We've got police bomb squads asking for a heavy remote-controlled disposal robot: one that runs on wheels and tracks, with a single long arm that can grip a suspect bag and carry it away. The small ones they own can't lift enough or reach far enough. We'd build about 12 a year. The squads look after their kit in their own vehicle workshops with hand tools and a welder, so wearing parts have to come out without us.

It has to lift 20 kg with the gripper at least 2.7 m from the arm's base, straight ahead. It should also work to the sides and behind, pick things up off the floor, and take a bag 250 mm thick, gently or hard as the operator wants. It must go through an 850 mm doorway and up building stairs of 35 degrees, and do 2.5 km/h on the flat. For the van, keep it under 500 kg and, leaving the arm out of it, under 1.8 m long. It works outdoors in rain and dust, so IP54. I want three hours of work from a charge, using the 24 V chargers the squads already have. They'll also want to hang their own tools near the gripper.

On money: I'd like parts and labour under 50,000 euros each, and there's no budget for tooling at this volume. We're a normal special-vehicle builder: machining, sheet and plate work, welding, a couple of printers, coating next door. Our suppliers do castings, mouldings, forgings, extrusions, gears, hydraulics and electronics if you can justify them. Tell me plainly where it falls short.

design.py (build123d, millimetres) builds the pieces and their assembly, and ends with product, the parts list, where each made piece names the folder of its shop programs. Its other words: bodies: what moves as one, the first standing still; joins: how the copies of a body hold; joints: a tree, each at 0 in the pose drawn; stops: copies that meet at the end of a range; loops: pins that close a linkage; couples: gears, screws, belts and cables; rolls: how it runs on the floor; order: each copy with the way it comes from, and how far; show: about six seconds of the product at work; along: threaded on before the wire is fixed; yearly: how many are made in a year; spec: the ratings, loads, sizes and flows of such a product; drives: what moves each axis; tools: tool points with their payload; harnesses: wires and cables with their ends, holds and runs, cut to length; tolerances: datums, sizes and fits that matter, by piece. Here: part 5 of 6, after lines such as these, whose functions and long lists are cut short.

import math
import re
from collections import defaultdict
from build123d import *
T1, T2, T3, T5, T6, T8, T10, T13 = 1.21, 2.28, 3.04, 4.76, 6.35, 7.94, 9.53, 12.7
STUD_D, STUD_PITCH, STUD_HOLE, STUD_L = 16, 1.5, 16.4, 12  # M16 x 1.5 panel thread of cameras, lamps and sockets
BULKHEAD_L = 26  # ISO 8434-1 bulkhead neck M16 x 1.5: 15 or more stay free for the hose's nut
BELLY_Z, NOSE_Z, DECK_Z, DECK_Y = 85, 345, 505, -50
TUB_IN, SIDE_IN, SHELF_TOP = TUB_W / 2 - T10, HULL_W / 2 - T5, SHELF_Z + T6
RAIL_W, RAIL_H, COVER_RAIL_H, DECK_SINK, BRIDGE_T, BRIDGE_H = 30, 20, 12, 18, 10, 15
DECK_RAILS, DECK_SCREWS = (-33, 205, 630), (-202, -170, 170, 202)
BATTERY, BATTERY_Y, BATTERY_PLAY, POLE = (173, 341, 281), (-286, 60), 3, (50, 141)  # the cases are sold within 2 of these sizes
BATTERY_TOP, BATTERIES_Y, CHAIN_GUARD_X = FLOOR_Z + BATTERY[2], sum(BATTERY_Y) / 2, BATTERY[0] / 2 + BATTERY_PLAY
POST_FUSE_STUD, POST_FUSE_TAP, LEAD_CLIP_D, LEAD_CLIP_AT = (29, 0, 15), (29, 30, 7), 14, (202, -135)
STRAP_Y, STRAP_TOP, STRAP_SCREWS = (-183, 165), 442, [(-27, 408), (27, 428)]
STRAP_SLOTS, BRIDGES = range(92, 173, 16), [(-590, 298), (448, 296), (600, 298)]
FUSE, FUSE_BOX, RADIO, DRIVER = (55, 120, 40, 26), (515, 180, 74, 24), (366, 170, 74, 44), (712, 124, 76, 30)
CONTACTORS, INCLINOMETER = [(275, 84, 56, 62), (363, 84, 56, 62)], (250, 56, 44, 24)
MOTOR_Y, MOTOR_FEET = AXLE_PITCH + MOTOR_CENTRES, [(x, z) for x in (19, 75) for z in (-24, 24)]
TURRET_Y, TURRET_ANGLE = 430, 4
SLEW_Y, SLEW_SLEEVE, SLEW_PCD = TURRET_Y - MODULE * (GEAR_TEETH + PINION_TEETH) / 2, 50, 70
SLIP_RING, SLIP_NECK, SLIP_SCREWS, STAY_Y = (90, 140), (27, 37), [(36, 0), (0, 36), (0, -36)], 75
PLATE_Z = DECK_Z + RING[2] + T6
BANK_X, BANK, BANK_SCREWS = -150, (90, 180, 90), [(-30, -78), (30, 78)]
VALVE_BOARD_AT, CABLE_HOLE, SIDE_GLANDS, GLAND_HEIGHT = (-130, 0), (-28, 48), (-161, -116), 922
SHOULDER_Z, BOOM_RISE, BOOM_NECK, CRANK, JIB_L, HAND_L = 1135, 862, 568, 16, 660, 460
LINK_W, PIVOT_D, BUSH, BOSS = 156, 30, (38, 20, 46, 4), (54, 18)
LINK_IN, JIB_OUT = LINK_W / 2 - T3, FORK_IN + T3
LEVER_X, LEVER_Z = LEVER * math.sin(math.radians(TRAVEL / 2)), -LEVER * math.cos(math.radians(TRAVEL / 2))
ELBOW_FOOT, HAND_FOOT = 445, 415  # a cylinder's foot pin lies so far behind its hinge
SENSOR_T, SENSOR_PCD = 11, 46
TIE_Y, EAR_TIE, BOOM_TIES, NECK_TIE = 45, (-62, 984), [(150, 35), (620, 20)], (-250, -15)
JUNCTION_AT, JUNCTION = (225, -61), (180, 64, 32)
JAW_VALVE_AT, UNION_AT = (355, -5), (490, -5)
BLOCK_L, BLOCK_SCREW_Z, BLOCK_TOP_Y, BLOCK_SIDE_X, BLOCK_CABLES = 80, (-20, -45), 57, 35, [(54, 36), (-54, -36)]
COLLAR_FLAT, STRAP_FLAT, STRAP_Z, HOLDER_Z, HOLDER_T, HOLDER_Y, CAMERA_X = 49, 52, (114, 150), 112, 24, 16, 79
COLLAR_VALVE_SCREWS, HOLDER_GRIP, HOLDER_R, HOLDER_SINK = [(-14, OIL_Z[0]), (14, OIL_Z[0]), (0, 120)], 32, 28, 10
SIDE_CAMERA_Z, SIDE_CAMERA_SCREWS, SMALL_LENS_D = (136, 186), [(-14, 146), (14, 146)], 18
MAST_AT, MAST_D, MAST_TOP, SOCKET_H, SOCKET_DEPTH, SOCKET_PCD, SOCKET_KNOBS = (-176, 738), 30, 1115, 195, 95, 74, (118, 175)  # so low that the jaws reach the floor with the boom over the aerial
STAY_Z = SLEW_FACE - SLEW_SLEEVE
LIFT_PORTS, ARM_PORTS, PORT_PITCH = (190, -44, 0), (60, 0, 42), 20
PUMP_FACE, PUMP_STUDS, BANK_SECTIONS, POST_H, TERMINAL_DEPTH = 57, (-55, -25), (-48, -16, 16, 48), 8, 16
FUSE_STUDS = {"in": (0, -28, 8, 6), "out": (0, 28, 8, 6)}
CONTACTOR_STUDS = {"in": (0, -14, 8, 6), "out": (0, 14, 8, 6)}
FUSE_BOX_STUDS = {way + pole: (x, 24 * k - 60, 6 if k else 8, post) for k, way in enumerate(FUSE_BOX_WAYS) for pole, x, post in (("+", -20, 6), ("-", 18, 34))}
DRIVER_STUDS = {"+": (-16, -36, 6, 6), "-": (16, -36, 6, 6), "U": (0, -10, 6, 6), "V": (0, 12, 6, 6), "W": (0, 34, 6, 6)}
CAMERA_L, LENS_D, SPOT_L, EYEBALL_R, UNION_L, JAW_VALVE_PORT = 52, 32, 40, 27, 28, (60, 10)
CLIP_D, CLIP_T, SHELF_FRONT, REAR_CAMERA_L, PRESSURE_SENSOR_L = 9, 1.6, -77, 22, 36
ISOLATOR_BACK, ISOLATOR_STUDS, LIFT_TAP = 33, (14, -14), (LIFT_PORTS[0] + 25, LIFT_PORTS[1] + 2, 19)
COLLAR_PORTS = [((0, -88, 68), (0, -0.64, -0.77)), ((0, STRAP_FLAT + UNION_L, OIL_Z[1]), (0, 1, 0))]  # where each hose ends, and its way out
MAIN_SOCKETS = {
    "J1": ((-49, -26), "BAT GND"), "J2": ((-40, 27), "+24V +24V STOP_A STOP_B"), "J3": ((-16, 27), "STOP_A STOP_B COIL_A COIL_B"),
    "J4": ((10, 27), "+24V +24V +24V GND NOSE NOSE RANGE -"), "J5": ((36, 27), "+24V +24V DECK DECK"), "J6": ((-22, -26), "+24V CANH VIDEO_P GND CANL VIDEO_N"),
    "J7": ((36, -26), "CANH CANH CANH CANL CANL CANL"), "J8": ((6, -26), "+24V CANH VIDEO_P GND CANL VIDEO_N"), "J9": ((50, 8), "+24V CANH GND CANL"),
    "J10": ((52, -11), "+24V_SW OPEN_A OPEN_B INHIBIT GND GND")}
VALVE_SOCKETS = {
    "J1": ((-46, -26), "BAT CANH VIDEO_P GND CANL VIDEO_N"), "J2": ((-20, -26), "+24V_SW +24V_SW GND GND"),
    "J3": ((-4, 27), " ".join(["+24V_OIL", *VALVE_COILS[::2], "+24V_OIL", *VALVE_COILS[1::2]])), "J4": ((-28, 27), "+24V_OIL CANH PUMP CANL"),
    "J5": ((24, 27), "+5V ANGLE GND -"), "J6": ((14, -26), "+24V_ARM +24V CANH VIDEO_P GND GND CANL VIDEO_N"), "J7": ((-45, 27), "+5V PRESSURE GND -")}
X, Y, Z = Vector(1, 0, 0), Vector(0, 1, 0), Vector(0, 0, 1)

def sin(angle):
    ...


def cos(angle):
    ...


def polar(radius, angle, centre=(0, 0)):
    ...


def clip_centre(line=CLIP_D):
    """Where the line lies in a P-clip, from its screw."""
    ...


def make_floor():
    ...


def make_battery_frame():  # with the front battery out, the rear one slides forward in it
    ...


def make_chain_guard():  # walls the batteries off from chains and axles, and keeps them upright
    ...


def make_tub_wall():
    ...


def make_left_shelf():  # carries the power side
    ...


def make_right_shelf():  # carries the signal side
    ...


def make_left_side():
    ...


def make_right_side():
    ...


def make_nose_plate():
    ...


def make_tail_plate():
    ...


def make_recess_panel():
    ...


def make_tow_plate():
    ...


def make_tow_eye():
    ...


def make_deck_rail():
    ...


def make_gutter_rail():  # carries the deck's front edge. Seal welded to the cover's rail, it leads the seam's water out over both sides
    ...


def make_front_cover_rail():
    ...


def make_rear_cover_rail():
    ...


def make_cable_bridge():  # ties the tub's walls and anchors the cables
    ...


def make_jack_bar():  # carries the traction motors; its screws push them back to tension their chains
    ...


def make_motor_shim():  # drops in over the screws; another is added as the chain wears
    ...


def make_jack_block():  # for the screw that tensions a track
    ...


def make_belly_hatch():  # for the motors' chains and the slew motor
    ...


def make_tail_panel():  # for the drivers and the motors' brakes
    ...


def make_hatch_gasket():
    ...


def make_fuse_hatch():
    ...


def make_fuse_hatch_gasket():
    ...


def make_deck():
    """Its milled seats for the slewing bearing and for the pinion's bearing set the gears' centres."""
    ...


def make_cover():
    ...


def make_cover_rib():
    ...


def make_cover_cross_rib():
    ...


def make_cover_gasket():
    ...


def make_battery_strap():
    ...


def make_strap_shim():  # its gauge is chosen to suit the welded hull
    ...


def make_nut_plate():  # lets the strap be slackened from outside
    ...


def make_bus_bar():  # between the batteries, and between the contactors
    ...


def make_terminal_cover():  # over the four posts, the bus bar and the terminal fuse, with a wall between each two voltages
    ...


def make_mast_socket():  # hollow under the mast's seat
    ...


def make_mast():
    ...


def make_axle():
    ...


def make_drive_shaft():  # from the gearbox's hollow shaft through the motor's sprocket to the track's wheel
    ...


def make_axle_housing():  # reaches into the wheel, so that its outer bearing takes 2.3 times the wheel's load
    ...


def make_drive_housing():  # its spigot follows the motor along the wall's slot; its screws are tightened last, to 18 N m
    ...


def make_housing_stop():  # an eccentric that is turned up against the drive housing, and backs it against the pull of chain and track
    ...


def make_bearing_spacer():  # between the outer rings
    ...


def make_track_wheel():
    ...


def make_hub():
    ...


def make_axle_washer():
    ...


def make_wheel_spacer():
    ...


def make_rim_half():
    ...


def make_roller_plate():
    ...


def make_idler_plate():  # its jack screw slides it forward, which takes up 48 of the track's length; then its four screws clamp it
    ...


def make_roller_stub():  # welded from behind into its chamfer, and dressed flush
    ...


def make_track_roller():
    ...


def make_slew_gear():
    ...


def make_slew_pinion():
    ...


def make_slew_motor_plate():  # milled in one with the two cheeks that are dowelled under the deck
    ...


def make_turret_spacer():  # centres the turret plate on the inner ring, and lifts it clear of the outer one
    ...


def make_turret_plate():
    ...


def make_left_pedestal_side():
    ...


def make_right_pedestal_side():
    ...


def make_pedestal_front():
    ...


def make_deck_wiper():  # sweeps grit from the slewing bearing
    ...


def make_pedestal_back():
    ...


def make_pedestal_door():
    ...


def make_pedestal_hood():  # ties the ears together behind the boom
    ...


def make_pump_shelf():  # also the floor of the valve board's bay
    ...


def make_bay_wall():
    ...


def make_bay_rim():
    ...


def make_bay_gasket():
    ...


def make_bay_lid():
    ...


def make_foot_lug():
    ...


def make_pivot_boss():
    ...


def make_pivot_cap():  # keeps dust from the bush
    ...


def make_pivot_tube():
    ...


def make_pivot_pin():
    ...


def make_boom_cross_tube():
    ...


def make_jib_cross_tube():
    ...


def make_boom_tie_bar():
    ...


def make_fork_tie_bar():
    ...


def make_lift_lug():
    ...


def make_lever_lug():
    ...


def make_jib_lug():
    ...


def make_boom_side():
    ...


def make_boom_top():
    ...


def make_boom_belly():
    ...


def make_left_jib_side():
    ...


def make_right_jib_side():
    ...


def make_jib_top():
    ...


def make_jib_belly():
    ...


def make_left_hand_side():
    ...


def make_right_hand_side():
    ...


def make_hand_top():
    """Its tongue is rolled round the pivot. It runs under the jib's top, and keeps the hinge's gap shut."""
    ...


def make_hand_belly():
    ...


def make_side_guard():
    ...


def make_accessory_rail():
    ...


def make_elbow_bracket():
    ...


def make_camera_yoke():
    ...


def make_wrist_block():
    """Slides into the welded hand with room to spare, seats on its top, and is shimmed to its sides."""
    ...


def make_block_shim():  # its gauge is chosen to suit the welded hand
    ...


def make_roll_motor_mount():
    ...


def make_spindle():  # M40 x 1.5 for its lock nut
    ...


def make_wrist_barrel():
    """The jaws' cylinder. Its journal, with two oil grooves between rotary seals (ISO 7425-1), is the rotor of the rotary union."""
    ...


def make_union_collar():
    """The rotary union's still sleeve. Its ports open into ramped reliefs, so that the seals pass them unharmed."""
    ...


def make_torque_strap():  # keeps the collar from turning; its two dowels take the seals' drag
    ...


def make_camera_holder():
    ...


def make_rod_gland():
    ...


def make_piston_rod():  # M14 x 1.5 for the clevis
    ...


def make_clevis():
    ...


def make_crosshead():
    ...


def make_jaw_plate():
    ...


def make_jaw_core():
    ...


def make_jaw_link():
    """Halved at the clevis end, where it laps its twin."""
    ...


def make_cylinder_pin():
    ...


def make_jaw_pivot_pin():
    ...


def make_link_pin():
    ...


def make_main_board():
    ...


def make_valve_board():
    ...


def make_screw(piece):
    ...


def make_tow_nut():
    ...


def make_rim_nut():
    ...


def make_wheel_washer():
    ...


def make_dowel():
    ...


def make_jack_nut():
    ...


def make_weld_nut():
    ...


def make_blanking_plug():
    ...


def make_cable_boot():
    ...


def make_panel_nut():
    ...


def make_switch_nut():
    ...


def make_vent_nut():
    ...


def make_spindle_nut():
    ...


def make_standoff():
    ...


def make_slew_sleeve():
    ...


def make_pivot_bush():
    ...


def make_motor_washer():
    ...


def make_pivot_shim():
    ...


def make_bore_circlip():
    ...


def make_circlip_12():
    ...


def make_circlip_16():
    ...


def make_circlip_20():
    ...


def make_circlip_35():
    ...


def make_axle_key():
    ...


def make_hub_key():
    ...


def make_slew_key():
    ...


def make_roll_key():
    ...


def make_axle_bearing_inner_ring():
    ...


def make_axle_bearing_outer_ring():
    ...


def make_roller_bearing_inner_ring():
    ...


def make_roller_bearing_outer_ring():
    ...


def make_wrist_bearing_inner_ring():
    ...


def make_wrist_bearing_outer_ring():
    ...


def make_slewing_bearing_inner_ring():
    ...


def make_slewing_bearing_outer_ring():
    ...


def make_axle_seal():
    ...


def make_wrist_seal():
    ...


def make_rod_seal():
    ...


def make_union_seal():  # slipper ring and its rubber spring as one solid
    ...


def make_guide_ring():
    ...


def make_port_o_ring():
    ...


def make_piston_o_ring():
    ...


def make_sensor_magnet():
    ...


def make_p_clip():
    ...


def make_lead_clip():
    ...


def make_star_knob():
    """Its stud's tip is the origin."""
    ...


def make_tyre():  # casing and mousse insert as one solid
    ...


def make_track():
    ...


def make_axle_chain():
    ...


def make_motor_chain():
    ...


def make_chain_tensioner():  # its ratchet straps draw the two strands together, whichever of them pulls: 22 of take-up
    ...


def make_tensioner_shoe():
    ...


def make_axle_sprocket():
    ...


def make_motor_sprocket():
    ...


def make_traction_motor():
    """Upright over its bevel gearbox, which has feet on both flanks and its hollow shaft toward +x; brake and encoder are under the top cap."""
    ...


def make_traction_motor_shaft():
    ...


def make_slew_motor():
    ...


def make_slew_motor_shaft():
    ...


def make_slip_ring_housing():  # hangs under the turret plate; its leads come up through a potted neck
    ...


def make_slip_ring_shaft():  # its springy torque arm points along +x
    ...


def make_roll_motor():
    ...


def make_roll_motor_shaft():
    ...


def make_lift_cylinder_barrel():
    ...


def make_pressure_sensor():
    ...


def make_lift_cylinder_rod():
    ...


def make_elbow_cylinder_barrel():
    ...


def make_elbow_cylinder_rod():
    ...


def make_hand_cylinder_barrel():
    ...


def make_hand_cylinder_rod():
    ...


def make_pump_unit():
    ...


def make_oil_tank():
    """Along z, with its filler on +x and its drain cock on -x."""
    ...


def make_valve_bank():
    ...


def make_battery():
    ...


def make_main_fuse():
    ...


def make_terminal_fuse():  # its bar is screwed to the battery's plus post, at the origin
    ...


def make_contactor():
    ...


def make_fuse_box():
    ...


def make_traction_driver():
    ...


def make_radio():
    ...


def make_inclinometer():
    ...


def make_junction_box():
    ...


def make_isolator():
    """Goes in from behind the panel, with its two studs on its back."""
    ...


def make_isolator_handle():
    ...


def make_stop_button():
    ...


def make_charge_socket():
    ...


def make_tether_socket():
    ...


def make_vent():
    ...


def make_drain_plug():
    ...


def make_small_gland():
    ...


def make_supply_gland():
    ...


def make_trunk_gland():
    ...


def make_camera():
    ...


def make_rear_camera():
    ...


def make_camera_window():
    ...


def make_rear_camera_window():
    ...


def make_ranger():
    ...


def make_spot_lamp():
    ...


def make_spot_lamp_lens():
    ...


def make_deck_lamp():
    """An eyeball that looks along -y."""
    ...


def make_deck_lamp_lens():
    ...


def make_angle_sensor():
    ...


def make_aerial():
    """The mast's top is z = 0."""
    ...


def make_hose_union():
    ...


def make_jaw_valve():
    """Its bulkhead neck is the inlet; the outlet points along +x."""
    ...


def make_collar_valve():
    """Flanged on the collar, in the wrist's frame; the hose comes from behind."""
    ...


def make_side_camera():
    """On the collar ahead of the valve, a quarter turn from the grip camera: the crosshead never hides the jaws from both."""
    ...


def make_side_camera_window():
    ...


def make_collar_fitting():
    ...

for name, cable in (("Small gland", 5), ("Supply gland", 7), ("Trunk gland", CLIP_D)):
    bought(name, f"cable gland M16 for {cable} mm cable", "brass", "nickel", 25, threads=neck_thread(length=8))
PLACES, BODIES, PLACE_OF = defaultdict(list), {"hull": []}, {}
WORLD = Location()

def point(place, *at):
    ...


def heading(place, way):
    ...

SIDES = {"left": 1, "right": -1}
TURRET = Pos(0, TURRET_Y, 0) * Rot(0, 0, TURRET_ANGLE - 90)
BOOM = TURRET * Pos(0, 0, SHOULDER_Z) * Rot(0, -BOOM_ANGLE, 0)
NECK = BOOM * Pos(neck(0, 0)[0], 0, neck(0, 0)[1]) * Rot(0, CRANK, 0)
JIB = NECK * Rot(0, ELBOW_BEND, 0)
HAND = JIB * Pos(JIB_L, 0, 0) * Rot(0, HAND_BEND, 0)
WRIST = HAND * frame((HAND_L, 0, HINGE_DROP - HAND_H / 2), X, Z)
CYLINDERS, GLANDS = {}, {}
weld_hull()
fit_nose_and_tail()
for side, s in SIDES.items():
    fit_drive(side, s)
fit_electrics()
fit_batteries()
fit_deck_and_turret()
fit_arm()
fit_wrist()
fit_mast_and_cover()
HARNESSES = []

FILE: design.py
# The free length from each end or hold to the next, in the order of the runs
FREE_LENGTHS = {
    "Battery plus": [180], "Isolator lead": [146, 160], "Contactor feed": [115, 124],
    "Fuse box feed": [154], "Battery minus": [260, 395], "Left driver red": [82], "Left driver black": [86],
    "Right driver": [135, 180, 83, 215, 170], "Left motor U": [77], "Left motor V": [77], "Left motor W": [77],
    "Left motor encoder and brake": [145], "Right motor U": [77], "Right motor V": [77], "Right motor W": [77],
    "Right motor encoder and brake": [145], "Slew supply": [80, 130, 125],
    "Turret pump red": [155], "Turret pump black": [205], "Turret supply": [61, 100, 145], "Turret bus": [135, 305],
    "Safety": [105, 120, 100, 85, 145, 105, 240, 260, 100, 302, 65, 92, 125, 190, 70, 75, 100, 90, 150, 205],
    "Nose": [175, 395, 170, 235, 280, 220, 270, 150, 145], "Deck lamps": [150, 215, 290, 200], "Radio link": [175, 200],
    "Tilt": [150], "Tether": [210, 245], "Rear camera": [205, 225],
    "Drive bus": [115, 350, 150, 150, 150, 205, 85], "Aerial lead": [225, 290, 325, 160, 140],
    "Pump red": [225], "Pump black": [220], "Board supply": [139, 340], "Board bus": [190, 340], "Valves": [185, 175],
    "Pump control": [150, 255], "Lift pressure": [170, 390], "Grip force": [105],
    "Shoulder sensor": [100, 265], "Trunk": [110, 560, 283, 283, 316, 405], "Elbow sensor": [165], "Wrist sensor": [155, 175], "Arm lamp": [290],
    "Arm camera": [340], "Wrist": [215, 410, 130, 460, 585], "Pressure hose": [290], "Return hose": [360], "Lift hose A": [275], "Lift hose B": [300],
    "Arm hoses, left": [140, 155, 170, 325, 400, 485, 560, 485, 440, 138, 330],
    "Arm hoses, right": [140, 155, 170, 325, 380, 485, 560, 485, 440, 138, 195], "Left wrist loop": [1055], "Right wrist loop": [66, 1045],
}
MAINS, FEED = "70 mm2 silicone", "25 mm2 flex"
DATA = [("CANH", "yellow"), ("CANL", "green"), ("VIDEO_P", "white"), ("VIDEO_N", "brown")]


def end(on, by, at, out, within=WORLD, **words):
    ways = {word: heading(within, way) if isinstance(way, Vector) else way for word, way in words.items()}
    return {"on": on, "by": by, "at": point(within, *at), "out": heading(within, out), **ways}


def own_end(on, by, at, out, **words):
    """An end that is given in its unit's own frame."""
    return end(on, by, at, out, PLACE_OF[on], **words)


def neck_end(on, by, length=STUD_L):
    return own_end(on, by, (0, 0, -length), -Z)


def stud(on, unit, terminal, out):
    x, y, size, post = terminal
    return own_end(on, f"ring M{size}", (x, y, unit[3] + post), out, row=Z)


def pole(k, s, out):
    return end(f"Battery-{k}", "ring M8", (s * POLE[0], BATTERY_Y[k - 1] + POLE[1] * (3 - 2 * k), BATTERY_TOP + POST_H), out, row=Z)


def header(board, ref, **words):
    return {"board": f"{board} board-1", "ref": ref, "keyed": "numbered sleeves, and the length of each branch", **words}


def box_socket(by, x, out, y=-106, **words):
    """On the junction box's top or underside."""
    return end("Junction box-1", by, (x, y, JUNCTION_AT[1] + out.Z * JUNCTION[1] / 2), out, JIB, keyed="numbered sleeves", **words)


def hold(at, along, within=WORLD, **words):
    return {**words, "at": point(within, *at), "along": heading(within, along)}


def clip(k):
    return hold(clip_centre(), X, PLACE_OF[f"P-clip-{k}"], by=f"P-clip-{k}")


def on_strap(k, x, bundle):
    return hold((x, STRAP_Y[k - 1], BATTERY_TOP + T5 + bundle / 2 + 0.5), Y, tie=f"Battery strap-{k}")


def on_bridge(k, x, bundle):
    y, z = BRIDGES[k - 1]
    return hold((x, y, z + (BRIDGE_H + bundle) / 2 + 0.5), X, tie=f"Cable bridge-{k}")


def on_tongue(bar, s, height, **words):
    return hold((0, s * TIE_Y, height), X, PLACE_OF[bar], tie=bar, **words)


def gland(copy):
    return hold((0, 0, 10), Z, PLACE_OF[copy], by=copy)


def over(place, *points):
    return [point(place, *p) for p in points]


def harness(name, after, ends, runs, holds=None, wires=(), cables=()):
    lengths = iter(FREE_LENGTHS.get(name, [0] * 40))
    for via in (run["via"] if isinstance(run, dict) else run for run in runs):
        via[:-1] = [item for stop in via[:-1] for item in ([stop, next(lengths)] if isinstance(stop, str) else [stop])]
    HARNESSES.append({"name": name, "after": after, "ends": ends, "holds": holds or {}, "runs": runs, "wires": list(wires), "cables": list(cables)})


def cable(kind, d, a, b, cores=(), amps=0.1):
    """cores: net, pin, pin, colour."""
    return {"kind": kind, "d": d, "from": a, "to": b, **({"cores": [[net, str(p), str(q), colour, amps] for net, p, q, colour in cores]} if cores else {"amps": amps})}


def board_cable(kind, d, nets, colours, amps):
    """A cable from a header, pin for pin."""
    return cable(kind, d, "a", "b", [(net, pin, pin, colour) for pin, (net, colour) in enumerate(zip(nets.split(), colours.split()), 1)], amps)


def bus_cable(nets, amps):
    return board_cable("3x2x0.25 screened cable", 5, nets, "red yellow white blue green brown", amps)


def hose(d, a, b):
    return {"kind": f"hydraulic hose {d}x{d // 2}, aramid braid, 250 bar", "d": d, "from": a, "to": b}


def heavy(name, net, colour, a, b, way, holds=None, size=MAINS, amps=145, **words):
    harness(name, "Terminal fuse-1", {"a": a, "b": b}, [{"via": ["a", *way, "b"], **words}], holds, [[net, "a.1", "b.1", f"{size} {colour}", amps]])


def single(name, after, a, b, way, line, holds=None):
    harness(name, after, {"a": a, "b": b}, [["a", *way, "b"]], holds, cables=[line])


def wire_power():
    box = lambda way, out=-X: stud("Fuse box-1", FUSE_BOX, FUSE_BOX_STUDS[way], out)
    contactor = lambda k, way, out: stud(f"Contactor-{k}", CONTACTORS[0], CONTACTOR_STUDS[way], out)
    driver = lambda k, way, out: stud(f"Traction driver-{k}", DRIVER, DRIVER_STUDS[way], out)
    isolator = lambda k, rise: own_end("Isolator-1", "ring M8", (0, ISOLATOR_STUDS[k], -ISOLATOR_BACK), (1, rise, 0), row=-Z)
    heavy("Battery plus", "BAT", "red", own_end("Terminal fuse-1", "ring M8", POST_FUSE_STUD, (1, -0.2, 0), row=Z), isolator(0, 0), [[158, -178, 402]], cover="sleeve")
    heavy("Isolator lead", "BAT", "red", isolator(1, -0.4), stud("Main fuse-1", FUSE, FUSE_STUDS["in"], -Y), ["clip"],
          {"clip": hold(clip_centre(LEAD_CLIP_D), X, PLACE_OF["Lead clip-1"], by="Lead clip-1")}, cover="sleeve")
    heavy("Contactor feed", "BAT", "red", stud("Main fuse-1", FUSE, FUSE_STUDS["out"], -X), contactor(1, "in", -X), ["strap"],
          {"strap": on_strap(2, 132, 16)})
    heavy("Fuse box feed", "+24V_SW", "red", contactor(2, "out", -X), box("in+"), [[108, 418, 364]])
    heavy("Battery minus", "GND", "black", pole(2, 1, Y), box("in-"), ["strap", [68, 380, 385], [110, 450, 380]],
          {"strap": on_strap(2, 100, 16)})
    for sign, net, colour in (("+", "+24V_SW", "red"), ("-", "GND", "black")):
        heavy(f"Left driver {colour}", net, colour, box("left" + sign, Y), driver(1, sign, -Y), [], size=FEED, amps=70)
    harness("Right driver", "Battery strap-2", {"p": box("right+"), "n": box("right-"), "dp": driver(2, "+", -Y), "dn": driver(2, "-", -Y)},
            [["p", "left"], ["n", "left"], ["left", "right"], ["right", [-180, 610, 340], "dp"], ["right", "dn"]],
            {side: on_bridge(3, s * 40, 15) for side, s in SIDES.items()},
            [["+24V_SW", "p.1", "dp.1", f"{FEED} red", 70], ["GND", "n.1", "dn.1", f"{FEED} black", 70]])
    for k, (side, s) in enumerate(SIDES.items(), 1):
        motor = f"Traction motor-{k}"
        for phase, colour in zip("UVW", ("blue", "yellow", "green")):
            heavy(f"{side.title()} motor {phase}", f"{side.upper()}_{phase}", colour, driver(k, phase, X * -s),
                  end(motor, "lead", (s * 93, DRIVER[0] + DRIVER_STUDS[phase][1], 365), X * s), [], size=FEED, amps=70)
        single(f"{side.title()} motor encoder and brake", "Battery strap-2", end(motor, "lead", (s * 91, MOTOR_Y, 440), X * s),
               own_end(f"Traction driver-{k}", "M12 8", (s * 24, 0, DRIVER[3]), Z), [], cable("8x0.25 screened cable", 6, "a", "b", amps=0.8))
    harness("Slew supply", "Battery strap-2", {"p": box("slew+"), "n": box("slew-"), "motor": end("Slew motor-1", "M12 power 4", (*polar(38, 55, (0, SLEW_Y)), 310), (cos(55), sin(55), 0))},
            [["p", "pair"], ["n", "pair"], ["pair", "motor"]], {"pair": on_bridge(2, 95, 7)},
            [["+24V_SW", "p.1", "motor.1", "2.5 mm2 flex red", 11], ["GND", "n.1", "motor.3", "2.5 mm2 flex black", 11]])

    # The slip ring's lower leads; the fuse box's studs are reached through the fuse hatch
    lead = lambda angle: end("Slip ring shaft-1", "lead", (*polar(20, angle, (0, TURRET_Y)), STAY_Z - 14), (cos(angle), sin(angle), 0))
    for sign, net, colour, angle in (("+", "+24V_SW", "red", 35), ("-", "GND", "black", 65)):
        harness(f"Turret pump {colour}", "@deck", {"a": box("pump" + sign), "b": lead(angle)}, [["a", "b"]], wires=[[net, "a.1", "b.1", f"{FEED} {colour}", 55]])
    harness("Turret supply", "@deck", {"p": box("turret+"), "n": box("turret-"), "ring": lead(100)}, [["p", "pair"], ["n", "pair"], {"via": ["pair", "ring"], "cover": "sleeve"}],
            {"pair": hold((90, 530, 362), -X)}, [["+24V_SW", "p.1", "ring.1", "1.5 mm2 flex red", 8], ["GND", "n.1", "ring.2", "1.5 mm2 flex black", 8]])
    single("Turret bus", "@deck", header("Main", "J8"), lead(200), ["strap", [-100, 330, 372]], bus_cable(MAIN_SOCKETS["J8"][1], 1.3), {"strap": on_strap(2, -116, 5)})

def wire_hull():
    strap_z, after = BATTERY_TOP + T5, "Battery strap-2"
    wall = lambda y, z=420: hold((SIDE_IN - 6, y, z), Y, by="tape", on="Left side-1")
    coil = lambda k: own_end(f"Contactor-{k}", "Micro-Fit 2x2", (20, 0, CONTACTORS[0][3]), Z, row=Y, keyed="the length of each branch")
    harness("Safety", "Terminal fuse-1",
            {"supply": header("Main", "J1"), "stop": header("Main", "J2"), "coils": header("Main", "J3"), "checks": header("Main", "J10"), "a": coil(1), "b": coil(2),
             "tap": own_end("Main fuse-1", "spade 6.3", (-10, 0, FUSE[3]), Z), "charge": own_end("Terminal fuse-1", "spade 6.3", POST_FUSE_TAP, Y),
             "rail": own_end("Fuse box-1", "spade 6.3", (31, 0, FUSE_BOX[3]), Z),
             "zero": own_end("Fuse box-1", "spade 6.3", (31, -24, FUSE_BOX[3]), Z), "return": own_end("Fuse box-1", "spade 6.3", (31, 48, FUSE_BOX[3]), Z),
             "button": own_end("Stop button-1", "ferrule", (0, 0, -45), -Z, row=Y, pitch=4.5), "socket": own_end("Charge socket-1", "solder", (0, 0, -22), -Z, row=X, pitch=7)},
            [*([name, "fan"] for name in ("supply", "stop", "coils", "checks")), {"via": ["fan", "right", "left", [95, 150, 412], [180, 175, 420], "w1"], "cover": "braid"},
             ["tap", [175, 110, 415], "w1"], {"via": ["charge", "lid", [92, 50, 395], [150, 125, 430], [200, 185, 428], "w1"], "cover": "sleeve"}, ["w1", "a"], {"via": ["w1", "w2", "w3", "w4"], "cover": "braid"},
             ["w2", "b"], ["w3", "zero"], ["w3", "rail"], ["return", "w4"], ["w4", [150, 660, 440], "button"], ["w4", "socket"]],
            {"fan": hold((-150, 70, 410), (1, 1, 0)), "w1": wall(240), "w2": wall(330), "w3": wall(445, 396), "w4": wall(625, 396),
             "lid": hold((POLE[0] + POST_FUSE_TAP[0], -10, BATTERY_TOP + 4), (0, 1, 0.1), by="tape", on="Battery-2"),
             **{side: hold((s * 50 - 10, STRAP_Y[1] - 12, strap_z + 4), X, by="tape", on=after) for side, s in SIDES.items()}},
            [["BAT", "tap.1", "supply.1", "0.75 mm2 red", 3.3], ["GND", "zero.1", "supply.2", "0.75 mm2 black", 3.3],
             ["CHARGE", "charge.1", "socket.1", "2.5 mm2 red", 12], ["GND", "return.1", "socket.2", "2.5 mm2 black", 12],
             ["INHIBIT", "checks.4", "socket.3", "0.25 mm2 white", 0.01], ["+24V_SW", "checks.1", "rail.1", "0.75 mm2 orange", 0.25],
             *(wire for k, pin in (("a", 2), ("b", 3)) for wire in ([f"OPEN_{k.upper()}", f"checks.{pin}", f"{k}.3", "0.25 mm2 grey", 0.01],
                                                                    ["GND", f"checks.{pin + 3}", f"{k}.4", "0.25 mm2 black", 0.01])),
             *([net, f"stop.{pin}", f"button.{pin}", "0.5 mm2 yellow", 0.15] for pin, net in enumerate(MAIN_SOCKETS["J2"][1].split(), 1)),
             *([net, f"coils.{pin}", to, "0.5 mm2 violet", 0.15] for (pin, net), to in zip(enumerate(MAIN_SOCKETS["J3"][1].split(), 1), ("a.1", "b.1", "a.2", "b.2")))])
    harness("Nose", after,
            {"board": header("Main", "J4"), "radio": own_end("Radio-1", "M8 4", (-22, -55, RADIO[3]), Z), "camera": neck_end("Camera-1", "M8 4"),
             "ranger": neck_end("Ranger-1", "M8 3"), "lamp1": neck_end("Spot lamp-1", "solder"), "lamp2": neck_end("Spot lamp-2", "solder")},
            [["board", [-205, 30, 425], "wall"], ["radio", [-197, 240, 440], [-195, 100, 440], "wall"],
             {"via": ["wall", "strap", "shelf", [-160, -560, 325], "bridge"], "cover": "braid"},
             ["bridge", [15, -560, 285], [5, -555, 228], "camera"], ["bridge", [30, -560, 270], [10, -565, 178], "ranger"],
             ["bridge", [-40, -605, 275], [-80, -630, 238], "lamp1"], ["bridge", [-35, -600, 270], [-62, -618, 232], "lamp2"]],
            {"wall": hold((5 - SIDE_IN, -40, 420), Y, by="tape", on="Right side-1"), "strap": on_strap(1, -164, 12),
             "shelf": hold((-185, -400, SHELF_TOP + 5), Y, by="tape", on="Right shelf-1"), "bridge": on_bridge(1, -65, 7)},
            [*(wire for k in (1, 2) for wire in (["+24V", f"board.{k}", f"lamp{k}.1", "0.25 mm2 orange", 0.13], ["NOSE", f"board.{k + 4}", f"lamp{k}.2", "0.25 mm2 grey", 0.13])),
             ["+24V", "board.3", "ranger.1", "0.25 mm2 brown", 0.05], ["GND", "board.4", "ranger.3", "0.25 mm2 blue", 0.05], ["RANGE", "board.7", "ranger.2", "0.25 mm2 black", 0.01]],
            [cable("4x0.14 screened camera cable", 4.2, "radio", "camera", amps=0.2)])
    harness("Deck lamps", after, {"board": header("Main", "J5"), "lamp1": neck_end("Deck lamp-1", "M8 3"), "lamp2": neck_end("Deck lamp-2", "M8 3")},
            [{"via": ["board", [-185, 70, 385], "wall"], "cover": "sleeve"},
             {"via": ["wall", [-150, -45, 440], "rail", [150, -70, 422], "lamp1"], "cover": "sleeve"}, {"via": ["wall", [-190, -75, 395], "lamp2"], "cover": "sleeve"}],
            {"wall": hold((3 - SIDE_IN, -10, 400), Y, by="tape", on="Right side-1"),
             "rail": hold((-40, DECK_RAILS[0], DECK_Z - T13 - RAIL_H - 2.5), X, by="tape", on="Gutter rail-1")},
            [wire for k in (1, 2) for wire in (["+24V", f"board.{k}", f"lamp{k}.1", "0.25 mm2 orange", 0.25], ["DECK", f"board.{k + 2}", f"lamp{k}.3", "0.25 mm2 grey", 0.25])])
    single("Radio link", after, header("Main", "J6"), own_end("Radio-1", "M12 8", (15, -55, RADIO[3]), Z), [[-140, 70, 385], "strap", [-145, 255, 440]],
           bus_cable(MAIN_SOCKETS["J6"][1], 0.65), {"strap": on_strap(2, -132, 5)})
    single("Tilt", after, header("Main", "J9"), own_end("Inclinometer-1", "lead", (-12, 14 - INCLINOMETER[1] / 2, 17), -Y), [],
           board_cable("2x2x0.25 cable", 4.4, MAIN_SOCKETS["J9"][1], "red yellow blue green", 0.05))
    for name, unit, x, z, kind in (("Tether", "Tether socket-1", 20, 405, "2x2x0.14 screened cable"), ("Rear camera", "Rear camera-1", -20, 445, "4x0.14 screened camera cable")):
        single(name, after, own_end("Radio-1", "M8 4", (x, 25, RADIO[3]), Z, keyed="numbered sleeves"), neck_end(unit, "M8 4"), ["wall"], cable(kind, 4.2, "a", "b", amps=0.2),
               {"wall": hold((2.6 - SIDE_IN, 560, z), Y, by="tape", on="Right side-1")})
    drives = {"slew": end("Slew motor-1", "M8 4", (-38, SLEW_Y, 325), -X),
              **{side: own_end(f"Traction driver-{k}", "M8 4", (s * -24, 14 - DRIVER[1] / 2, 15), -Y) for k, (side, s) in enumerate(SIDES.items(), 1)}}
    harness("Drive bus", after, {"board": header("Main", "J7"), **drives},
            [{"via": via, "cover": "twisted"} for via in (["board", "strap", "front", "right"], ["strap", "slew"], ["front", "across", [0, 620, 315], "rear", "left"])],
            {"strap": on_strap(2, -100, 8), "front": hold((-150, 490, SHELF_TOP + 2), Y, by="tape", on="Right shelf-1"),
             "rear": on_bridge(3, 95, 3), "across": on_bridge(3, -95, 3)},
            [[net, f"board.{k + 3 * n}", f"{name}.{2 + 2 * n}", f"0.25 mm2 {colour}", 0.05] for k, name in enumerate(drives, 1) for n, (net, colour) in enumerate(DATA[:2])])
    mast = lambda z: hold((MAST_AT[0] + MAST_D / 2 + 3, MAST_AT[1], z), Z, tie="Mast-1")
    single("Aerial lead", GLANDS["aerial"], own_end("Radio-1", "SMA", (0, 55, RADIO[3]), Z, after="Radio-1"), own_end("Aerial-1", "SMA", (42, 0, 0), -Z, fitted_in_place=True),
           [[-195, 470, 430], "wall", [-125, 755, 430], "gland", "low", "high"], cable("coax RG58", 5, "a", "b"),
           {"wall": hold((3 - SIDE_IN, 600, 425), Y, by="tape", on="Right side-1", after="Radio-1"), "gland": gland(GLANDS["aerial"]), "low": mast(820), "high": mast(970)})


def wire_arm():
    sensor = lambda k, angle: own_end(f"Angle sensor-{k}", "lead", (*polar(BOSS[0] / 2, angle), SENSOR_T / 2), (cos(angle), sin(angle), 0))
    after, nets = "Valve board-1", {ref: socket[1] for ref, socket in VALVE_SOCKETS.items()}
    lead = lambda x, y: own_end("Slip ring housing-1", "lead", (CABLE_HOLE[0] + x, y, PLATE_Z + SLIP_NECK[1]), Z)
    for y, net, colour, s in zip(PUMP_STUDS, ("+24V_SW", "GND"), ("red", "black"), (-1, 1)):
        harness(f"Pump {colour}", after, {"a": lead(4, 5 * s), "b": own_end("Pump unit-1", "ring M6", (PUMP_FACE, y, 0), -Z, row=X)}, [["a", "b"]],
                wires=[[net, "a.1", "b.1", f"{FEED} {colour}", 55]])
    # Each cable leaves the bay downward through a gland of its own, behind the pump
    for name, ref, outlet, way, far, line in (
        ("Board supply", "J2", "supply", [(-120, -15, 690)], lead(-6, -4), board_cable("4x0.75 cable", 6.8, nets["J2"], "red orange black blue", 4)),
        ("Board bus", "J1", "bus", [(-120, 4, 690)], lead(-6, 4), bus_cable(nets["J1"].replace("BAT", "BAT>+24V"), 1.3)),
        ("Valves", "J3", "valves", [], own_end("Valve bank-1", "M17 10", (0, BANK_SECTIONS[0], BANK[2]), Z),
         board_cable("10x0.5 cable", 8.3, nets["J3"], "red white brown green yellow orange grey pink blue violet", 1.6)),
        ("Pump control", "J4", "pump", [(-165, 45, 675)], own_end("Pump unit-1", "M8 4", (0, 60, -45), -Z), board_cable("2x2x0.5 cable", 5, nets["J4"], "red yellow violet green", 0.05)),
        ("Lift pressure", "J7", "pressure", [(-130, 25, 715), (-20, -20, 725)], own_end("Pressure sensor-1", "lead", (-9, 0, PRESSURE_SENSOR_L - 6), -X),
         board_cable("3x0.25 screened robot cable", 4.8, nets["J7"], "brown black blue", 0.02)),
    ):
        single(name, "Pressure sensor-1" if ref == "J7" else after, header("Valve", ref, fitted_in_place=True), far, ["gland", *over(TURRET, *way)], line, {"gland": gland(GLANDS[outlet])})
    single("Shoulder sensor", "Angle sensor-1", header("Valve", "J5", fitted_in_place=True), sensor(1, -110),
           ["gland", *over(TURRET, (-105, -152, 965), (-45, -120, 1040))],
           cable("3x0.25 screened cable", 4.8, "a", "b", [("+5V", 1, 1, "brown"), ("ANGLE", 2, 2, "black"), ("GND", 3, 3, "blue")], 0.02), {"gland": gland("Small gland-1")})
    harness("Trunk", "P-clip-5", {"board": header("Valve", "J6", fitted_in_place=True), "box": end("Junction box-1", "M17 9", (149, -104, -50), -X, JIB)},
            [{"via": ["board", "gland", *over(TURRET, (-150, -160, 990), (-40, -140, 1125)), *over(BOOM, (140, -100, 14)), "c1", "c2", "c3", "c4",
                      *over(NECK, (-110, -100, -15), (-25, -102, -30)), "box"], "cover": "braid"}],
            {"gland": gland("Trunk gland-1"), **{f"c{k}": clip(k) for k in (1, 2, 3, 4)}},
            [["+24V_ARM", "board.1", "box.1", "0.75 mm2 flex red", 4], ["+24V", "board.2", "box.2", "0.5 mm2 flex orange", 1.2],
             ["GND", "board.5", "box.5", "0.5 mm2 flex black", 1.2], ["GND", "board.6", "box.6", "0.75 mm2 flex black", 4]],
            [cable("2x2x0.14 screened robot cable", 4.4, "board", "box", [(net, pin, pin, colour) for (net, colour), pin in zip(DATA, (3, 7, 4, 8))])])
    thin = cable("3x0.14 screened cable", 3.6, "a", "b", amps=0.02)
    single("Elbow sensor", "P-clip-5", sensor(2, 25), box_socket("M8 3", 165, Z, -98), [*over(JIB, (120, -99, 32))], thin)
    single("Wrist sensor", "Angle sensor-3", sensor(3, 215), end("Junction box-1", "M8 3", (301, -98, -45), X, JIB, keyed="numbered sleeves"), ["flank"], thin,
           {"flank": hold((500, -JIB_OUT - 2.2, -50), X, JIB, by="tape", on="Right jib side-1")})
    single("Arm lamp", "P-clip-5", neck_end("Spot lamp-3", "lead"), box_socket("M8 3", 190, Z, -111), [*over(JIB, (-20, -160, -28), (15, -158, -2), (150, -120, 30))],
           cable("2x0.25 cable", 3.6, "a", "b", amps=0.13))
    single("Arm camera", "P-clip-5", neck_end("Camera-2", "M8 4"), box_socket("M8 4", 170, -Z), [*over(JIB, (-60, -160, -165), (-15, -150, -195), (120, -112, -178))],
           cable("4x0.14 screened camera cable", 4.2, "a", "b", amps=0.2))
    single("Grip force", "P-clip-5", own_end("Jaw valve-1", "lead", (-25, 22, 15), Y), box_socket("M8 4", 270, Z), [*over(JIB, (300, -106, 42))],
           cable("2x2x0.25 cable", 4.4, "a", "b", amps=0.8))
    through_block = [over(WRIST, (x, y, -BLOCK_L - 20), (x, y, 10)) for x, y in BLOCK_CABLES]
    harness("Wrist", "@wrist",
            {"box": end("Junction box-1", "lead", (JIB_L - HAND_FOOT, -JIB_OUT - T5, LEVER_Z), Y, JIB),
             "motor": own_end("Roll motor-1", "M8 4", (0, 32.5, -110), Y, exit=-Z), "camera": neck_end("Camera-3", "M8 4"),
             "side": own_end("Side camera-1", "M8 4", (-22, -COLLAR_FLAT - HOLDER_GRIP / 2, sum(SIDE_CAMERA_Z) / 2), -X, exit=-Z)},
            [["box", *over(JIB, (290, -45, -55)), "jib", *over(JIB, (580, -55, -25)), *over(HAND, (20, -55, -42)), "hand"], ["hand", "motor"],
             ["hand", *through_block[0], "camera"], ["hand", *over(WRIST, (50, 0, -270), (15, -55, -205)), *through_block[1], "side"]],
            {"jib": on_tongue("Fork tie bar-3", -1, -5), "hand": on_tongue("Boom tie bar-4", -1, -5)},
            cables=[cable("2x0.75 + 2x0.14 screened robot cable", 5.2, "box", "motor", amps=4),
                    *(cable("4x0.14 screened robot cable", 4.2, "box", name, amps=0.2) for name in ("camera", "side"))])


def lay_hoses():
    """The pump feeds the valve bank; from there each cylinder but the lift has one line up the arm's left side and one up its right."""
    for name, s in (("Pressure hose", 1), ("Return hose", -1)):
        single(name, "Pump unit-1", own_end("Pump unit-1", "fitting", (45, 50, -22 - s * 11), X),
               own_end("Valve bank-1", "fitting", (BANK[0] / 2, BANK_SECTIONS[3], 33 + s * 11), X), [], hose(10, "a", "b"))
    for k, s in enumerate((1, -1)):
        single(f"Lift hose {'AB'[k]}", "Lift cylinder barrel-1", own_end("Valve bank-1", "fitting", (BANK[0] / 2, BANK_SECTIONS[0], 33 + s * 11), X),
               end("Lift cylinder barrel-1", "fitting", (LIFT_PORTS[0], LIFT_PORTS[1], s * PORT_PITCH / 2), -X, CYLINDERS["Lift"]), [], hose(8, "a", "b"))
    for (side, s), outlet in zip(SIDES.items(), ("Hose union-1", "Jaw valve-1")):
        ends = {name.lower(): end(f"{name} cylinder barrel-1", "fitting", (ARM_PORTS[0], s * PORT_PITCH / 2, ARM_PORTS[2]), -X, CYLINDERS[name]) for name in ("Elbow", "Hand")}
        ends["jaw"] = neck_end(outlet, "fitting", BULKHEAD_L)
        lines = [hose(6, f"{name} valve", name) for name in ends]
        ends |= {f"{name} valve": own_end("Valve bank-1", "fitting", (x, s * 66, 38), Y * s) for name, x in zip(ends, (20, 0, -20))}
        harness(f"Arm hoses, {side}", "Jaw valve-1", ends,
                [*([line["from"], "gather"] for line in lines),
                 ["gather", *over(TURRET, (-28, s * 70, 820)), "ears", *over(BOOM, (-28, s * TIE_Y, 28)), "root", "rise", "neck",
                  *over(NECK, (-25, s * 45, -42)), "jib"], ["rise", "elbow"], ["jib", "hand"],
                 ["jib", *over(JIB, (UNION_AT[0] - 45, 22, 12) if s > 0 else (JAW_VALVE_AT[0] - 40, -26, 10)), "jaw"]],
                {"gather": hold((-70, s * 102, 690), (1, 0, 1.2), TURRET), "ears": on_tongue("Fork tie bar-1", s, -7),
                 "root": on_tongue("Boom tie bar-1", s, 10, after="Elbow cylinder barrel-1"), "rise": on_tongue("Boom tie bar-2", s, 10),
                 "neck": on_tongue("Boom tie bar-3", s, -7), "jib": on_tongue("Fork tie bar-2", s, -7)}, cables=lines)
    # The two wide loops to the rotary union, in pale sleeves. The right one shuts the jaws: its valves set the grip and keep it.
    # The left one opens them, and its valve sets their speed.
    for name, a, b, way, holds in (
        ("Left wrist loop", own_end("Hose union-1", "fitting", (0, 0, UNION_L), Z), end("Collar valve-1", "fitting", *COLLAR_PORTS[0], WRIST),
         [*over(TURRET, (1750, 225, 1760), (1850, 380, 1570), (1865, 300, 1380))], None),
        ("Right wrist loop", own_end("Jaw valve-1", "fitting", (JAW_VALVE_PORT[0], 0, JAW_VALVE_PORT[1]), X), end("Collar fitting-1", "fitting", *COLLAR_PORTS[1], WRIST),
         ["clip", *over(TURRET, (1750, -360, 1340))], {"clip": clip(5)}),
    ):
        harness(name, "@wrist", {"a": a, "b": b}, [{"via": ["a", *way, "b"], "cover": "grey sleeve"}], holds, cables=[hose(8, "a", "b")])


wire_power()
wire_hull()
wire_arm()
lay_hoses()


def copies(piece, shape):
    return [place * shape for place in PLACES[piece]]


if __name__ == "__main__":
    assembly = Compound(children=[
        *copies("Floor", make_floor()),  # Floor
        *copies("Battery frame", make_battery_frame()),  # Battery frame
        *copies("Chain guard", make_chain_guard()),  # Chain guard
        *copies("Tub wall", make_tub_wall()),  # Tub wall
        *copies("Cable bridge", make_cable_bridge()),  # Cable bridge
        *copies("Jack bar", make_jack_bar()),  # Jack bar
        *copies("Jack block", make_jack_block()),  # Jack block
        *copies("Recess panel", make_recess_panel()),  # Recess panel
        *copies("Left shelf", make_left_shelf()),  # Left shelf
        *copies("Right shelf", make_right_shelf()),  # Right shelf
        *copies("Left side", make_left_side()),  # Left side
        *copies("Right side", make_right_side()),  # Right side
        *copies("Nose plate", make_nose_plate()),  # Nose plate
        *copies("Tail plate", make_tail_plate()),  # Tail plate
        *copies("Deck rail", make_deck_rail()),  # Deck rail
        *copies("Gutter rail", make_gutter_rail()),  # Gutter rail
        *copies("Front cover rail", make_front_cover_rail()),  # Front cover rail
        *copies("Rear cover rail", make_rear_cover_rail()),  # Rear cover rail
        *copies("Camera", make_camera()),  # Camera
        *copies("Camera window", make_camera_window()),  # Camera window
        *copies("Panel nut", make_panel_nut()),  # Panel nut
        *copies("Ranger", make_ranger()),  # Ranger
        *copies("Spot lamp", make_spot_lamp()),  # Spot lamp
        *copies("Spot lamp lens", make_spot_lamp_lens()),  # Spot lamp lens
        *copies("Tow plate", make_tow_plate()),  # Tow plate
        *copies("Tow eye", make_tow_eye()),  # Tow eye
        *copies("Long panel screw", make_screw("Long panel screw")),  # Long panel screw
        *copies("Tow nut", make_tow_nut()),  # Tow nut
        *copies("Axle housing", make_axle_housing()),  # Axle housing
        *copies("Axle", make_axle()),  # Axle
        *copies("Axle bearing outer ring", make_axle_bearing_outer_ring()),  # Axle bearing outer ring
        *copies("Axle bearing inner ring", make_axle_bearing_inner_ring()),  # Axle bearing inner ring
        *copies("Bearing spacer", make_bearing_spacer()),  # Bearing spacer
        *copies("Bore circlip", make_bore_circlip()),  # Bore circlip
        *copies("Axle seal", make_axle_seal()),  # Axle seal
        *copies("Axle key", make_axle_key()),  # Axle key
        *copies("Hub key", make_hub_key()),  # Hub key
        *copies("Housing screw", make_screw("Housing screw")),  # Housing screw
        *copies("Axle sprocket", make_axle_sprocket()),  # Axle sprocket
        *copies("Circlip 35", make_circlip_35()),  # Circlip 35
        *copies("Traction motor", make_traction_motor()),  # Traction motor
        *copies("Traction motor shaft", make_traction_motor_shaft()),  # Traction motor shaft
        *copies("Motor shim", make_motor_shim()),  # Motor shim
        *copies("Motor screw", make_screw("Motor screw")),  # Motor screw
        *copies("Drive housing", make_drive_housing()),  # Drive housing
        *copies("Housing stop", make_housing_stop()),  # Housing stop
        *copies("Stop screw", make_screw("Stop screw")),  # Stop screw
        *copies("Drive shaft", make_drive_shaft()),  # Drive shaft
        *copies("Motor sprocket", make_motor_sprocket()),  # Motor sprocket
        *copies("Motor washer", make_motor_washer()),  # Motor washer
        *copies("Unit screw", make_screw("Unit screw")),  # Unit screw
        *copies("Jack nut", make_jack_nut()),  # Jack nut
        *copies("Jack screw", make_screw("Jack screw")),  # Jack screw
        *copies("Motor chain", make_motor_chain()),  # Motor chain
        *copies("Axle chain", make_axle_chain()),  # Axle chain
        *copies("Chain tensioner", make_chain_tensioner()),  # Chain tensioner
        *copies("Tensioner shoe", make_tensioner_shoe()),  # Tensioner shoe
        *copies("Idler plate", make_idler_plate()),  # Idler plate
        *copies("Track screw", make_screw("Track screw")),  # Track screw
        *copies("Roller plate", make_roller_plate()),  # Roller plate
        *copies("Roller stub", make_roller_stub()),  # Roller stub
        *copies("Short cap screw", make_screw("Short cap screw")),  # Short cap screw
        *copies("Track roller", make_track_roller()),  # Track roller
        *copies("Roller bearing outer ring", make_roller_bearing_outer_ring()),  # Roller bearing outer ring
        *copies("Roller bearing inner ring", make_roller_bearing_inner_ring()),  # Roller bearing inner ring
        *copies("Circlip 20", make_circlip_20()),  # Circlip 20
        *copies("Track wheel", make_track_wheel()),  # Track wheel
        *copies("Track", make_track()),  # Track
        *copies("Hub", make_hub()),  # Hub
        *copies("Axle washer", make_axle_washer()),  # Axle washer
        *copies("Axle screw", make_screw("Axle screw")),  # Axle screw
        *copies("Tyre", make_tyre()),  # Tyre
        *copies("Rim half", make_rim_half()),  # Rim half
        *copies("Rim nut", make_rim_nut()),  # Rim nut
        *copies("Wheel washer", make_wheel_washer()),  # Wheel washer
        *copies("Wheel spacer", make_wheel_spacer()),  # Wheel spacer
        *copies("Wheel bolt", make_screw("Wheel bolt")),  # Wheel bolt
        *copies("Main fuse", make_main_fuse()),  # Main fuse
        *copies("Small screw", make_screw("Small screw")),  # Small screw
        *copies("Contactor", make_contactor()),  # Contactor
        *copies("Fuse box", make_fuse_box()),  # Fuse box
        *copies("Traction driver", make_traction_driver()),  # Traction driver
        *copies("Radio", make_radio()),  # Radio
        *copies("Inclinometer", make_inclinometer()),  # Inclinometer
        *copies("Standoff", make_standoff()),  # Standoff
        *copies("Main board", make_main_board()),  # Main board
        *copies("Board screw", make_screw("Board screw")),  # Board screw
        *copies("Isolator", make_isolator()),  # Isolator
        *copies("Isolator handle", make_isolator_handle()),  # Isolator handle
        *copies("Switch nut", make_switch_nut()),  # Switch nut
        *copies("Hatch gasket", make_hatch_gasket()),  # Hatch gasket
        *copies("Tail panel", make_tail_panel()),  # Tail panel
        *copies("Stop button", make_stop_button()),  # Stop button
        *copies("Charge socket", make_charge_socket()),  # Charge socket
        *copies("Tether socket", make_tether_socket()),  # Tether socket
        *copies("Rear camera", make_rear_camera()),  # Rear camera
        *copies("Rear camera window", make_rear_camera_window()),  # Rear camera window
        *copies("Vent", make_vent()),  # Vent
        *copies("Vent nut", make_vent_nut()),  # Vent nut
        *copies("Battery", make_battery()),  # Battery
        *copies("Bus bar", make_bus_bar()),  # Bus bar
        *copies("Terminal fuse", make_terminal_fuse()),  # Terminal fuse
        *copies("Terminal cover", make_terminal_cover()),  # Terminal cover
        *copies("Lead clip", make_lead_clip()),  # Lead clip
        *copies("Terminal screw", make_screw("Terminal screw")),  # Terminal screw
        *copies("Battery strap", make_battery_strap()),  # Battery strap
        *copies("Strap shim", make_strap_shim()),  # Strap shim
        *copies("Nut plate", make_nut_plate()),  # Nut plate
        *copies("Turret plate", make_turret_plate()),  # Turret plate
        *copies("Foot lug", make_foot_lug()),  # Foot lug
        *copies("Left pedestal side", make_left_pedestal_side()),  # Left pedestal side
        *copies("Right pedestal side", make_right_pedestal_side()),  # Right pedestal side
        *copies("Pump shelf", make_pump_shelf()),  # Pump shelf
        *copies("Bay wall", make_bay_wall()),  # Bay wall
        *copies("Bay rim", make_bay_rim()),  # Bay rim
        *copies("P-clip", make_p_clip()),  # P-clip
        *copies("Fork tie bar", make_fork_tie_bar()),  # Fork tie bar
        *copies("Pedestal hood", make_pedestal_hood()),  # Pedestal hood
        *copies("Pivot boss", make_pivot_boss()),  # Pivot boss
        *copies("Pedestal front", make_pedestal_front()),  # Pedestal front
        *copies("Pedestal back", make_pedestal_back()),  # Pedestal back
        *copies("Deck wiper", make_deck_wiper()),  # Deck wiper
        *copies("Panel screw", make_screw("Panel screw")),  # Panel screw
        *copies("Slew motor", make_slew_motor()),  # Slew motor
        *copies("Slew motor shaft", make_slew_motor_shaft()),  # Slew motor shaft
        *copies("Slew motor plate", make_slew_motor_plate()),  # Slew motor plate
        *copies("Dowel", make_dowel()),  # Dowel
        *copies("Slew key", make_slew_key()),  # Slew key
        *copies("Slew pinion", make_slew_pinion()),  # Slew pinion
        *copies("Deck", make_deck()),  # Deck
        *copies("Slewing bearing outer ring", make_slewing_bearing_outer_ring()),  # Slewing bearing outer ring
        *copies("Slewing bearing inner ring", make_slewing_bearing_inner_ring()),  # Slewing bearing inner ring
        *copies("Outer ring screw", make_screw("Outer ring screw")),  # Outer ring screw
        *copies("Slew gear", make_slew_gear()),  # Slew gear
        *copies("Turret spacer", make_turret_spacer()),  # Turret spacer
        *copies("Inner ring screw", make_screw("Inner ring screw")),  # Inner ring screw
        *copies("Cable boot", make_cable_boot()),  # Cable boot
        *copies("Slew sleeve", make_slew_sleeve()),  # Slew sleeve
        *copies("Slew post screw", make_screw("Slew post screw")),  # Slew post screw
        *copies("Slip ring housing", make_slip_ring_housing()),  # Slip ring housing
        *copies("Slip ring shaft", make_slip_ring_shaft()),  # Slip ring shaft
        *copies("Slip ring screw", make_screw("Slip ring screw")),  # Slip ring screw
        *copies("Deck screw", make_screw("Deck screw")),  # Deck screw
        *copies("Valve bank", make_valve_bank()),  # Valve bank
        *copies("Pump unit", make_pump_unit()),  # Pump unit
        *copies("Oil tank", make_oil_tank()),  # Oil tank
        *copies("Trunk gland", make_trunk_gland()),  # Trunk gland
        *copies("Small gland", make_small_gland()),  # Small gland
        *copies("Blanking plug", make_blanking_plug()),  # Blanking plug
        *copies("Supply gland", make_supply_gland()),  # Supply gland
        *copies("Valve board", make_valve_board()),  # Valve board
        *copies("Pivot bush", make_pivot_bush()),  # Pivot bush
        *copies("Lift cylinder barrel", make_lift_cylinder_barrel()),  # Lift cylinder barrel
        *copies("Lift cylinder rod", make_lift_cylinder_rod()),  # Lift cylinder rod
        *copies("Pressure sensor", make_pressure_sensor()),  # Pressure sensor
        *copies("Cylinder pin", make_cylinder_pin()),  # Cylinder pin
        *copies("Boom side", make_boom_side()),  # Boom side
        *copies("Pivot tube", make_pivot_tube()),  # Pivot tube
        *copies("Boom cross tube", make_boom_cross_tube()),  # Boom cross tube
        *copies("Boom tie bar", make_boom_tie_bar()),  # Boom tie bar
        *copies("Lift lug", make_lift_lug()),  # Lift lug
        *copies("Lever lug", make_lever_lug()),  # Lever lug
        *copies("Boom top", make_boom_top()),  # Boom top
        *copies("Boom belly", make_boom_belly()),  # Boom belly
        *copies("Weld nut", make_weld_nut()),  # Weld nut
        *copies("Elbow cylinder barrel", make_elbow_cylinder_barrel()),  # Elbow cylinder barrel
        *copies("Elbow cylinder rod", make_elbow_cylinder_rod()),  # Elbow cylinder rod
        *copies("Pivot pin", make_pivot_pin()),  # Pivot pin
        *copies("Pivot shim", make_pivot_shim()),  # Pivot shim
        *copies("Locking screw", make_screw("Locking screw")),  # Locking screw
        *copies("Sensor magnet", make_sensor_magnet()),  # Sensor magnet
        *copies("Pivot cap", make_pivot_cap()),  # Pivot cap
        *copies("Angle sensor", make_angle_sensor()),  # Angle sensor
        *copies("Sensor screw", make_screw("Sensor screw")),  # Sensor screw
        *copies("Left jib side", make_left_jib_side()),  # Left jib side
        *copies("Jib cross tube", make_jib_cross_tube()),  # Jib cross tube
        *copies("Jib lug", make_jib_lug()),  # Jib lug
        *copies("Jib top", make_jib_top()),  # Jib top
        *copies("Jib belly", make_jib_belly()),  # Jib belly
        *copies("Right jib side", make_right_jib_side()),  # Right jib side
        *copies("Hand cylinder barrel", make_hand_cylinder_barrel()),  # Hand cylinder barrel
        *copies("Hand cylinder rod", make_hand_cylinder_rod()),  # Hand cylinder rod
        *copies("Hose union", make_hose_union()),  # Hose union
        *copies("Elbow bracket", make_elbow_bracket()),  # Elbow bracket
        *copies("Camera yoke", make_camera_yoke()),  # Camera yoke
        *copies("Bracket screw", make_screw("Bracket screw")),  # Bracket screw
        *copies("Junction box", make_junction_box()),  # Junction box
        *copies("Jaw valve", make_jaw_valve()),  # Jaw valve
        *copies("Left hand side", make_left_hand_side()),  # Left hand side
        *copies("Hand top", make_hand_top()),  # Hand top
        *copies("Hand belly", make_hand_belly()),  # Hand belly
        *copies("Right hand side", make_right_hand_side()),  # Right hand side
        *copies("Side guard", make_side_guard()),  # Side guard
        *copies("Accessory rail", make_accessory_rail()),  # Accessory rail
        *copies("Rail screw", make_screw("Rail screw")),  # Rail screw
        *copies("Piston rod", make_piston_rod()),  # Piston rod
        *copies("Piston O-ring", make_piston_o_ring()),  # Piston O-ring
        *copies("Rod gland", make_rod_gland()),  # Rod gland
        *copies("Rod seal", make_rod_seal()),  # Rod seal
        *copies("Roll motor", make_roll_motor()),  # Roll motor
        *copies("Roll motor shaft", make_roll_motor_shaft()),  # Roll motor shaft
        *copies("Roll key", make_roll_key()),  # Roll key
        *copies("Roll motor mount", make_roll_motor_mount()),  # Roll motor mount
        *copies("Wrist barrel", make_wrist_barrel()),  # Wrist barrel
        *copies("Spindle", make_spindle()),  # Spindle
        *copies("Union seal", make_union_seal()),  # Union seal
        *copies("Guide ring", make_guide_ring()),  # Guide ring
        *copies("Wrist block", make_wrist_block()),  # Wrist block

        *copies("Block shim", make_block_shim()),  # Block shim
        *copies("Wrist bearing outer ring", make_wrist_bearing_outer_ring()),  # Wrist bearing outer ring
        *copies("Wrist bearing inner ring", make_wrist_bearing_inner_ring()),  # Wrist bearing inner ring
        *copies("Wrist seal", make_wrist_seal()),  # Wrist seal
        *copies("Spindle nut", make_spindle_nut()),  # Spindle nut
        *copies("Mount screw", make_screw("Mount screw")),  # Mount screw
        *copies("Union collar", make_union_collar()),  # Union collar
        *copies("Torque strap", make_torque_strap()),  # Torque strap
        *copies("Port O-ring", make_port_o_ring()),  # Port O-ring
        *copies("Collar valve", make_collar_valve()),  # Collar valve
        *copies("Side camera", make_side_camera()),  # Side camera
        *copies("Side camera window", make_side_camera_window()),  # Side camera window
        *copies("Long small screw", make_screw("Long small screw")),  # Long small screw
        *copies("Collar fitting", make_collar_fitting()),  # Collar fitting
        *copies("Camera holder", make_camera_holder()),  # Camera holder
        *copies("Crosshead", make_crosshead()),  # Crosshead
        *copies("Crosshead screw", make_screw("Crosshead screw")),  # Crosshead screw
        *copies("Clevis", make_clevis()),  # Clevis
        *copies("Jaw link", make_jaw_link()),  # Jaw link
        *copies("Link pin", make_link_pin()),  # Link pin
        *copies("Circlip 12", make_circlip_12()),  # Circlip 12
        *copies("Jaw core", make_jaw_core()),  # Jaw core
        *copies("Jaw plate", make_jaw_plate()),  # Jaw plate
        *copies("Jaw pivot pin", make_jaw_pivot_pin()),  # Jaw pivot pin
        *copies("Circlip 16", make_circlip_16()),  # Circlip 16
        *copies("Belly hatch", make_belly_hatch()),  # Belly hatch
        *copies("Drain plug", make_drain_plug()),  # Drain plug
        *copies("Fuse hatch gasket", make_fuse_hatch_gasket()),  # Fuse hatch gasket
        *copies("Fuse hatch", make_fuse_hatch()),  # Fuse hatch
        *copies("Bay gasket", make_bay_gasket()),  # Bay gasket
        *copies("Bay lid", make_bay_lid()),  # Bay lid
        *copies("Pedestal door", make_pedestal_door()),  # Pedestal door
        *copies("Mast socket", make_mast_socket()),  # Mast socket
        *copies("Socket screw", make_screw("Socket screw")),  # Socket screw
        *copies("Mast", make_mast()),  # Mast
        *copies("Star knob", make_star_knob()),  # Star knob
        *copies("Aerial", make_aerial()),  # Aerial
        *copies("Cover gasket", make_cover_gasket()),  # Cover gasket
        *copies("Cover", make_cover()),  # Cover
        *copies("Cover rib", make_cover_rib()),  # Cover rib
        *copies("Cover cross rib", make_cover_cross_rib()),  # Cover cross rib
        *copies("Deck lamp", make_deck_lamp()),  # Deck lamp
        *copies("Deck lamp lens", make_deck_lamp_lens()),  # Deck lamp lens
    ])

WHEELS = [body for body in BODIES if body.endswith("wheel")]
product = {
    "name": "Bomb disposal robot on wheels and tracks, with hydraulic arm",
    "yearly": 12,
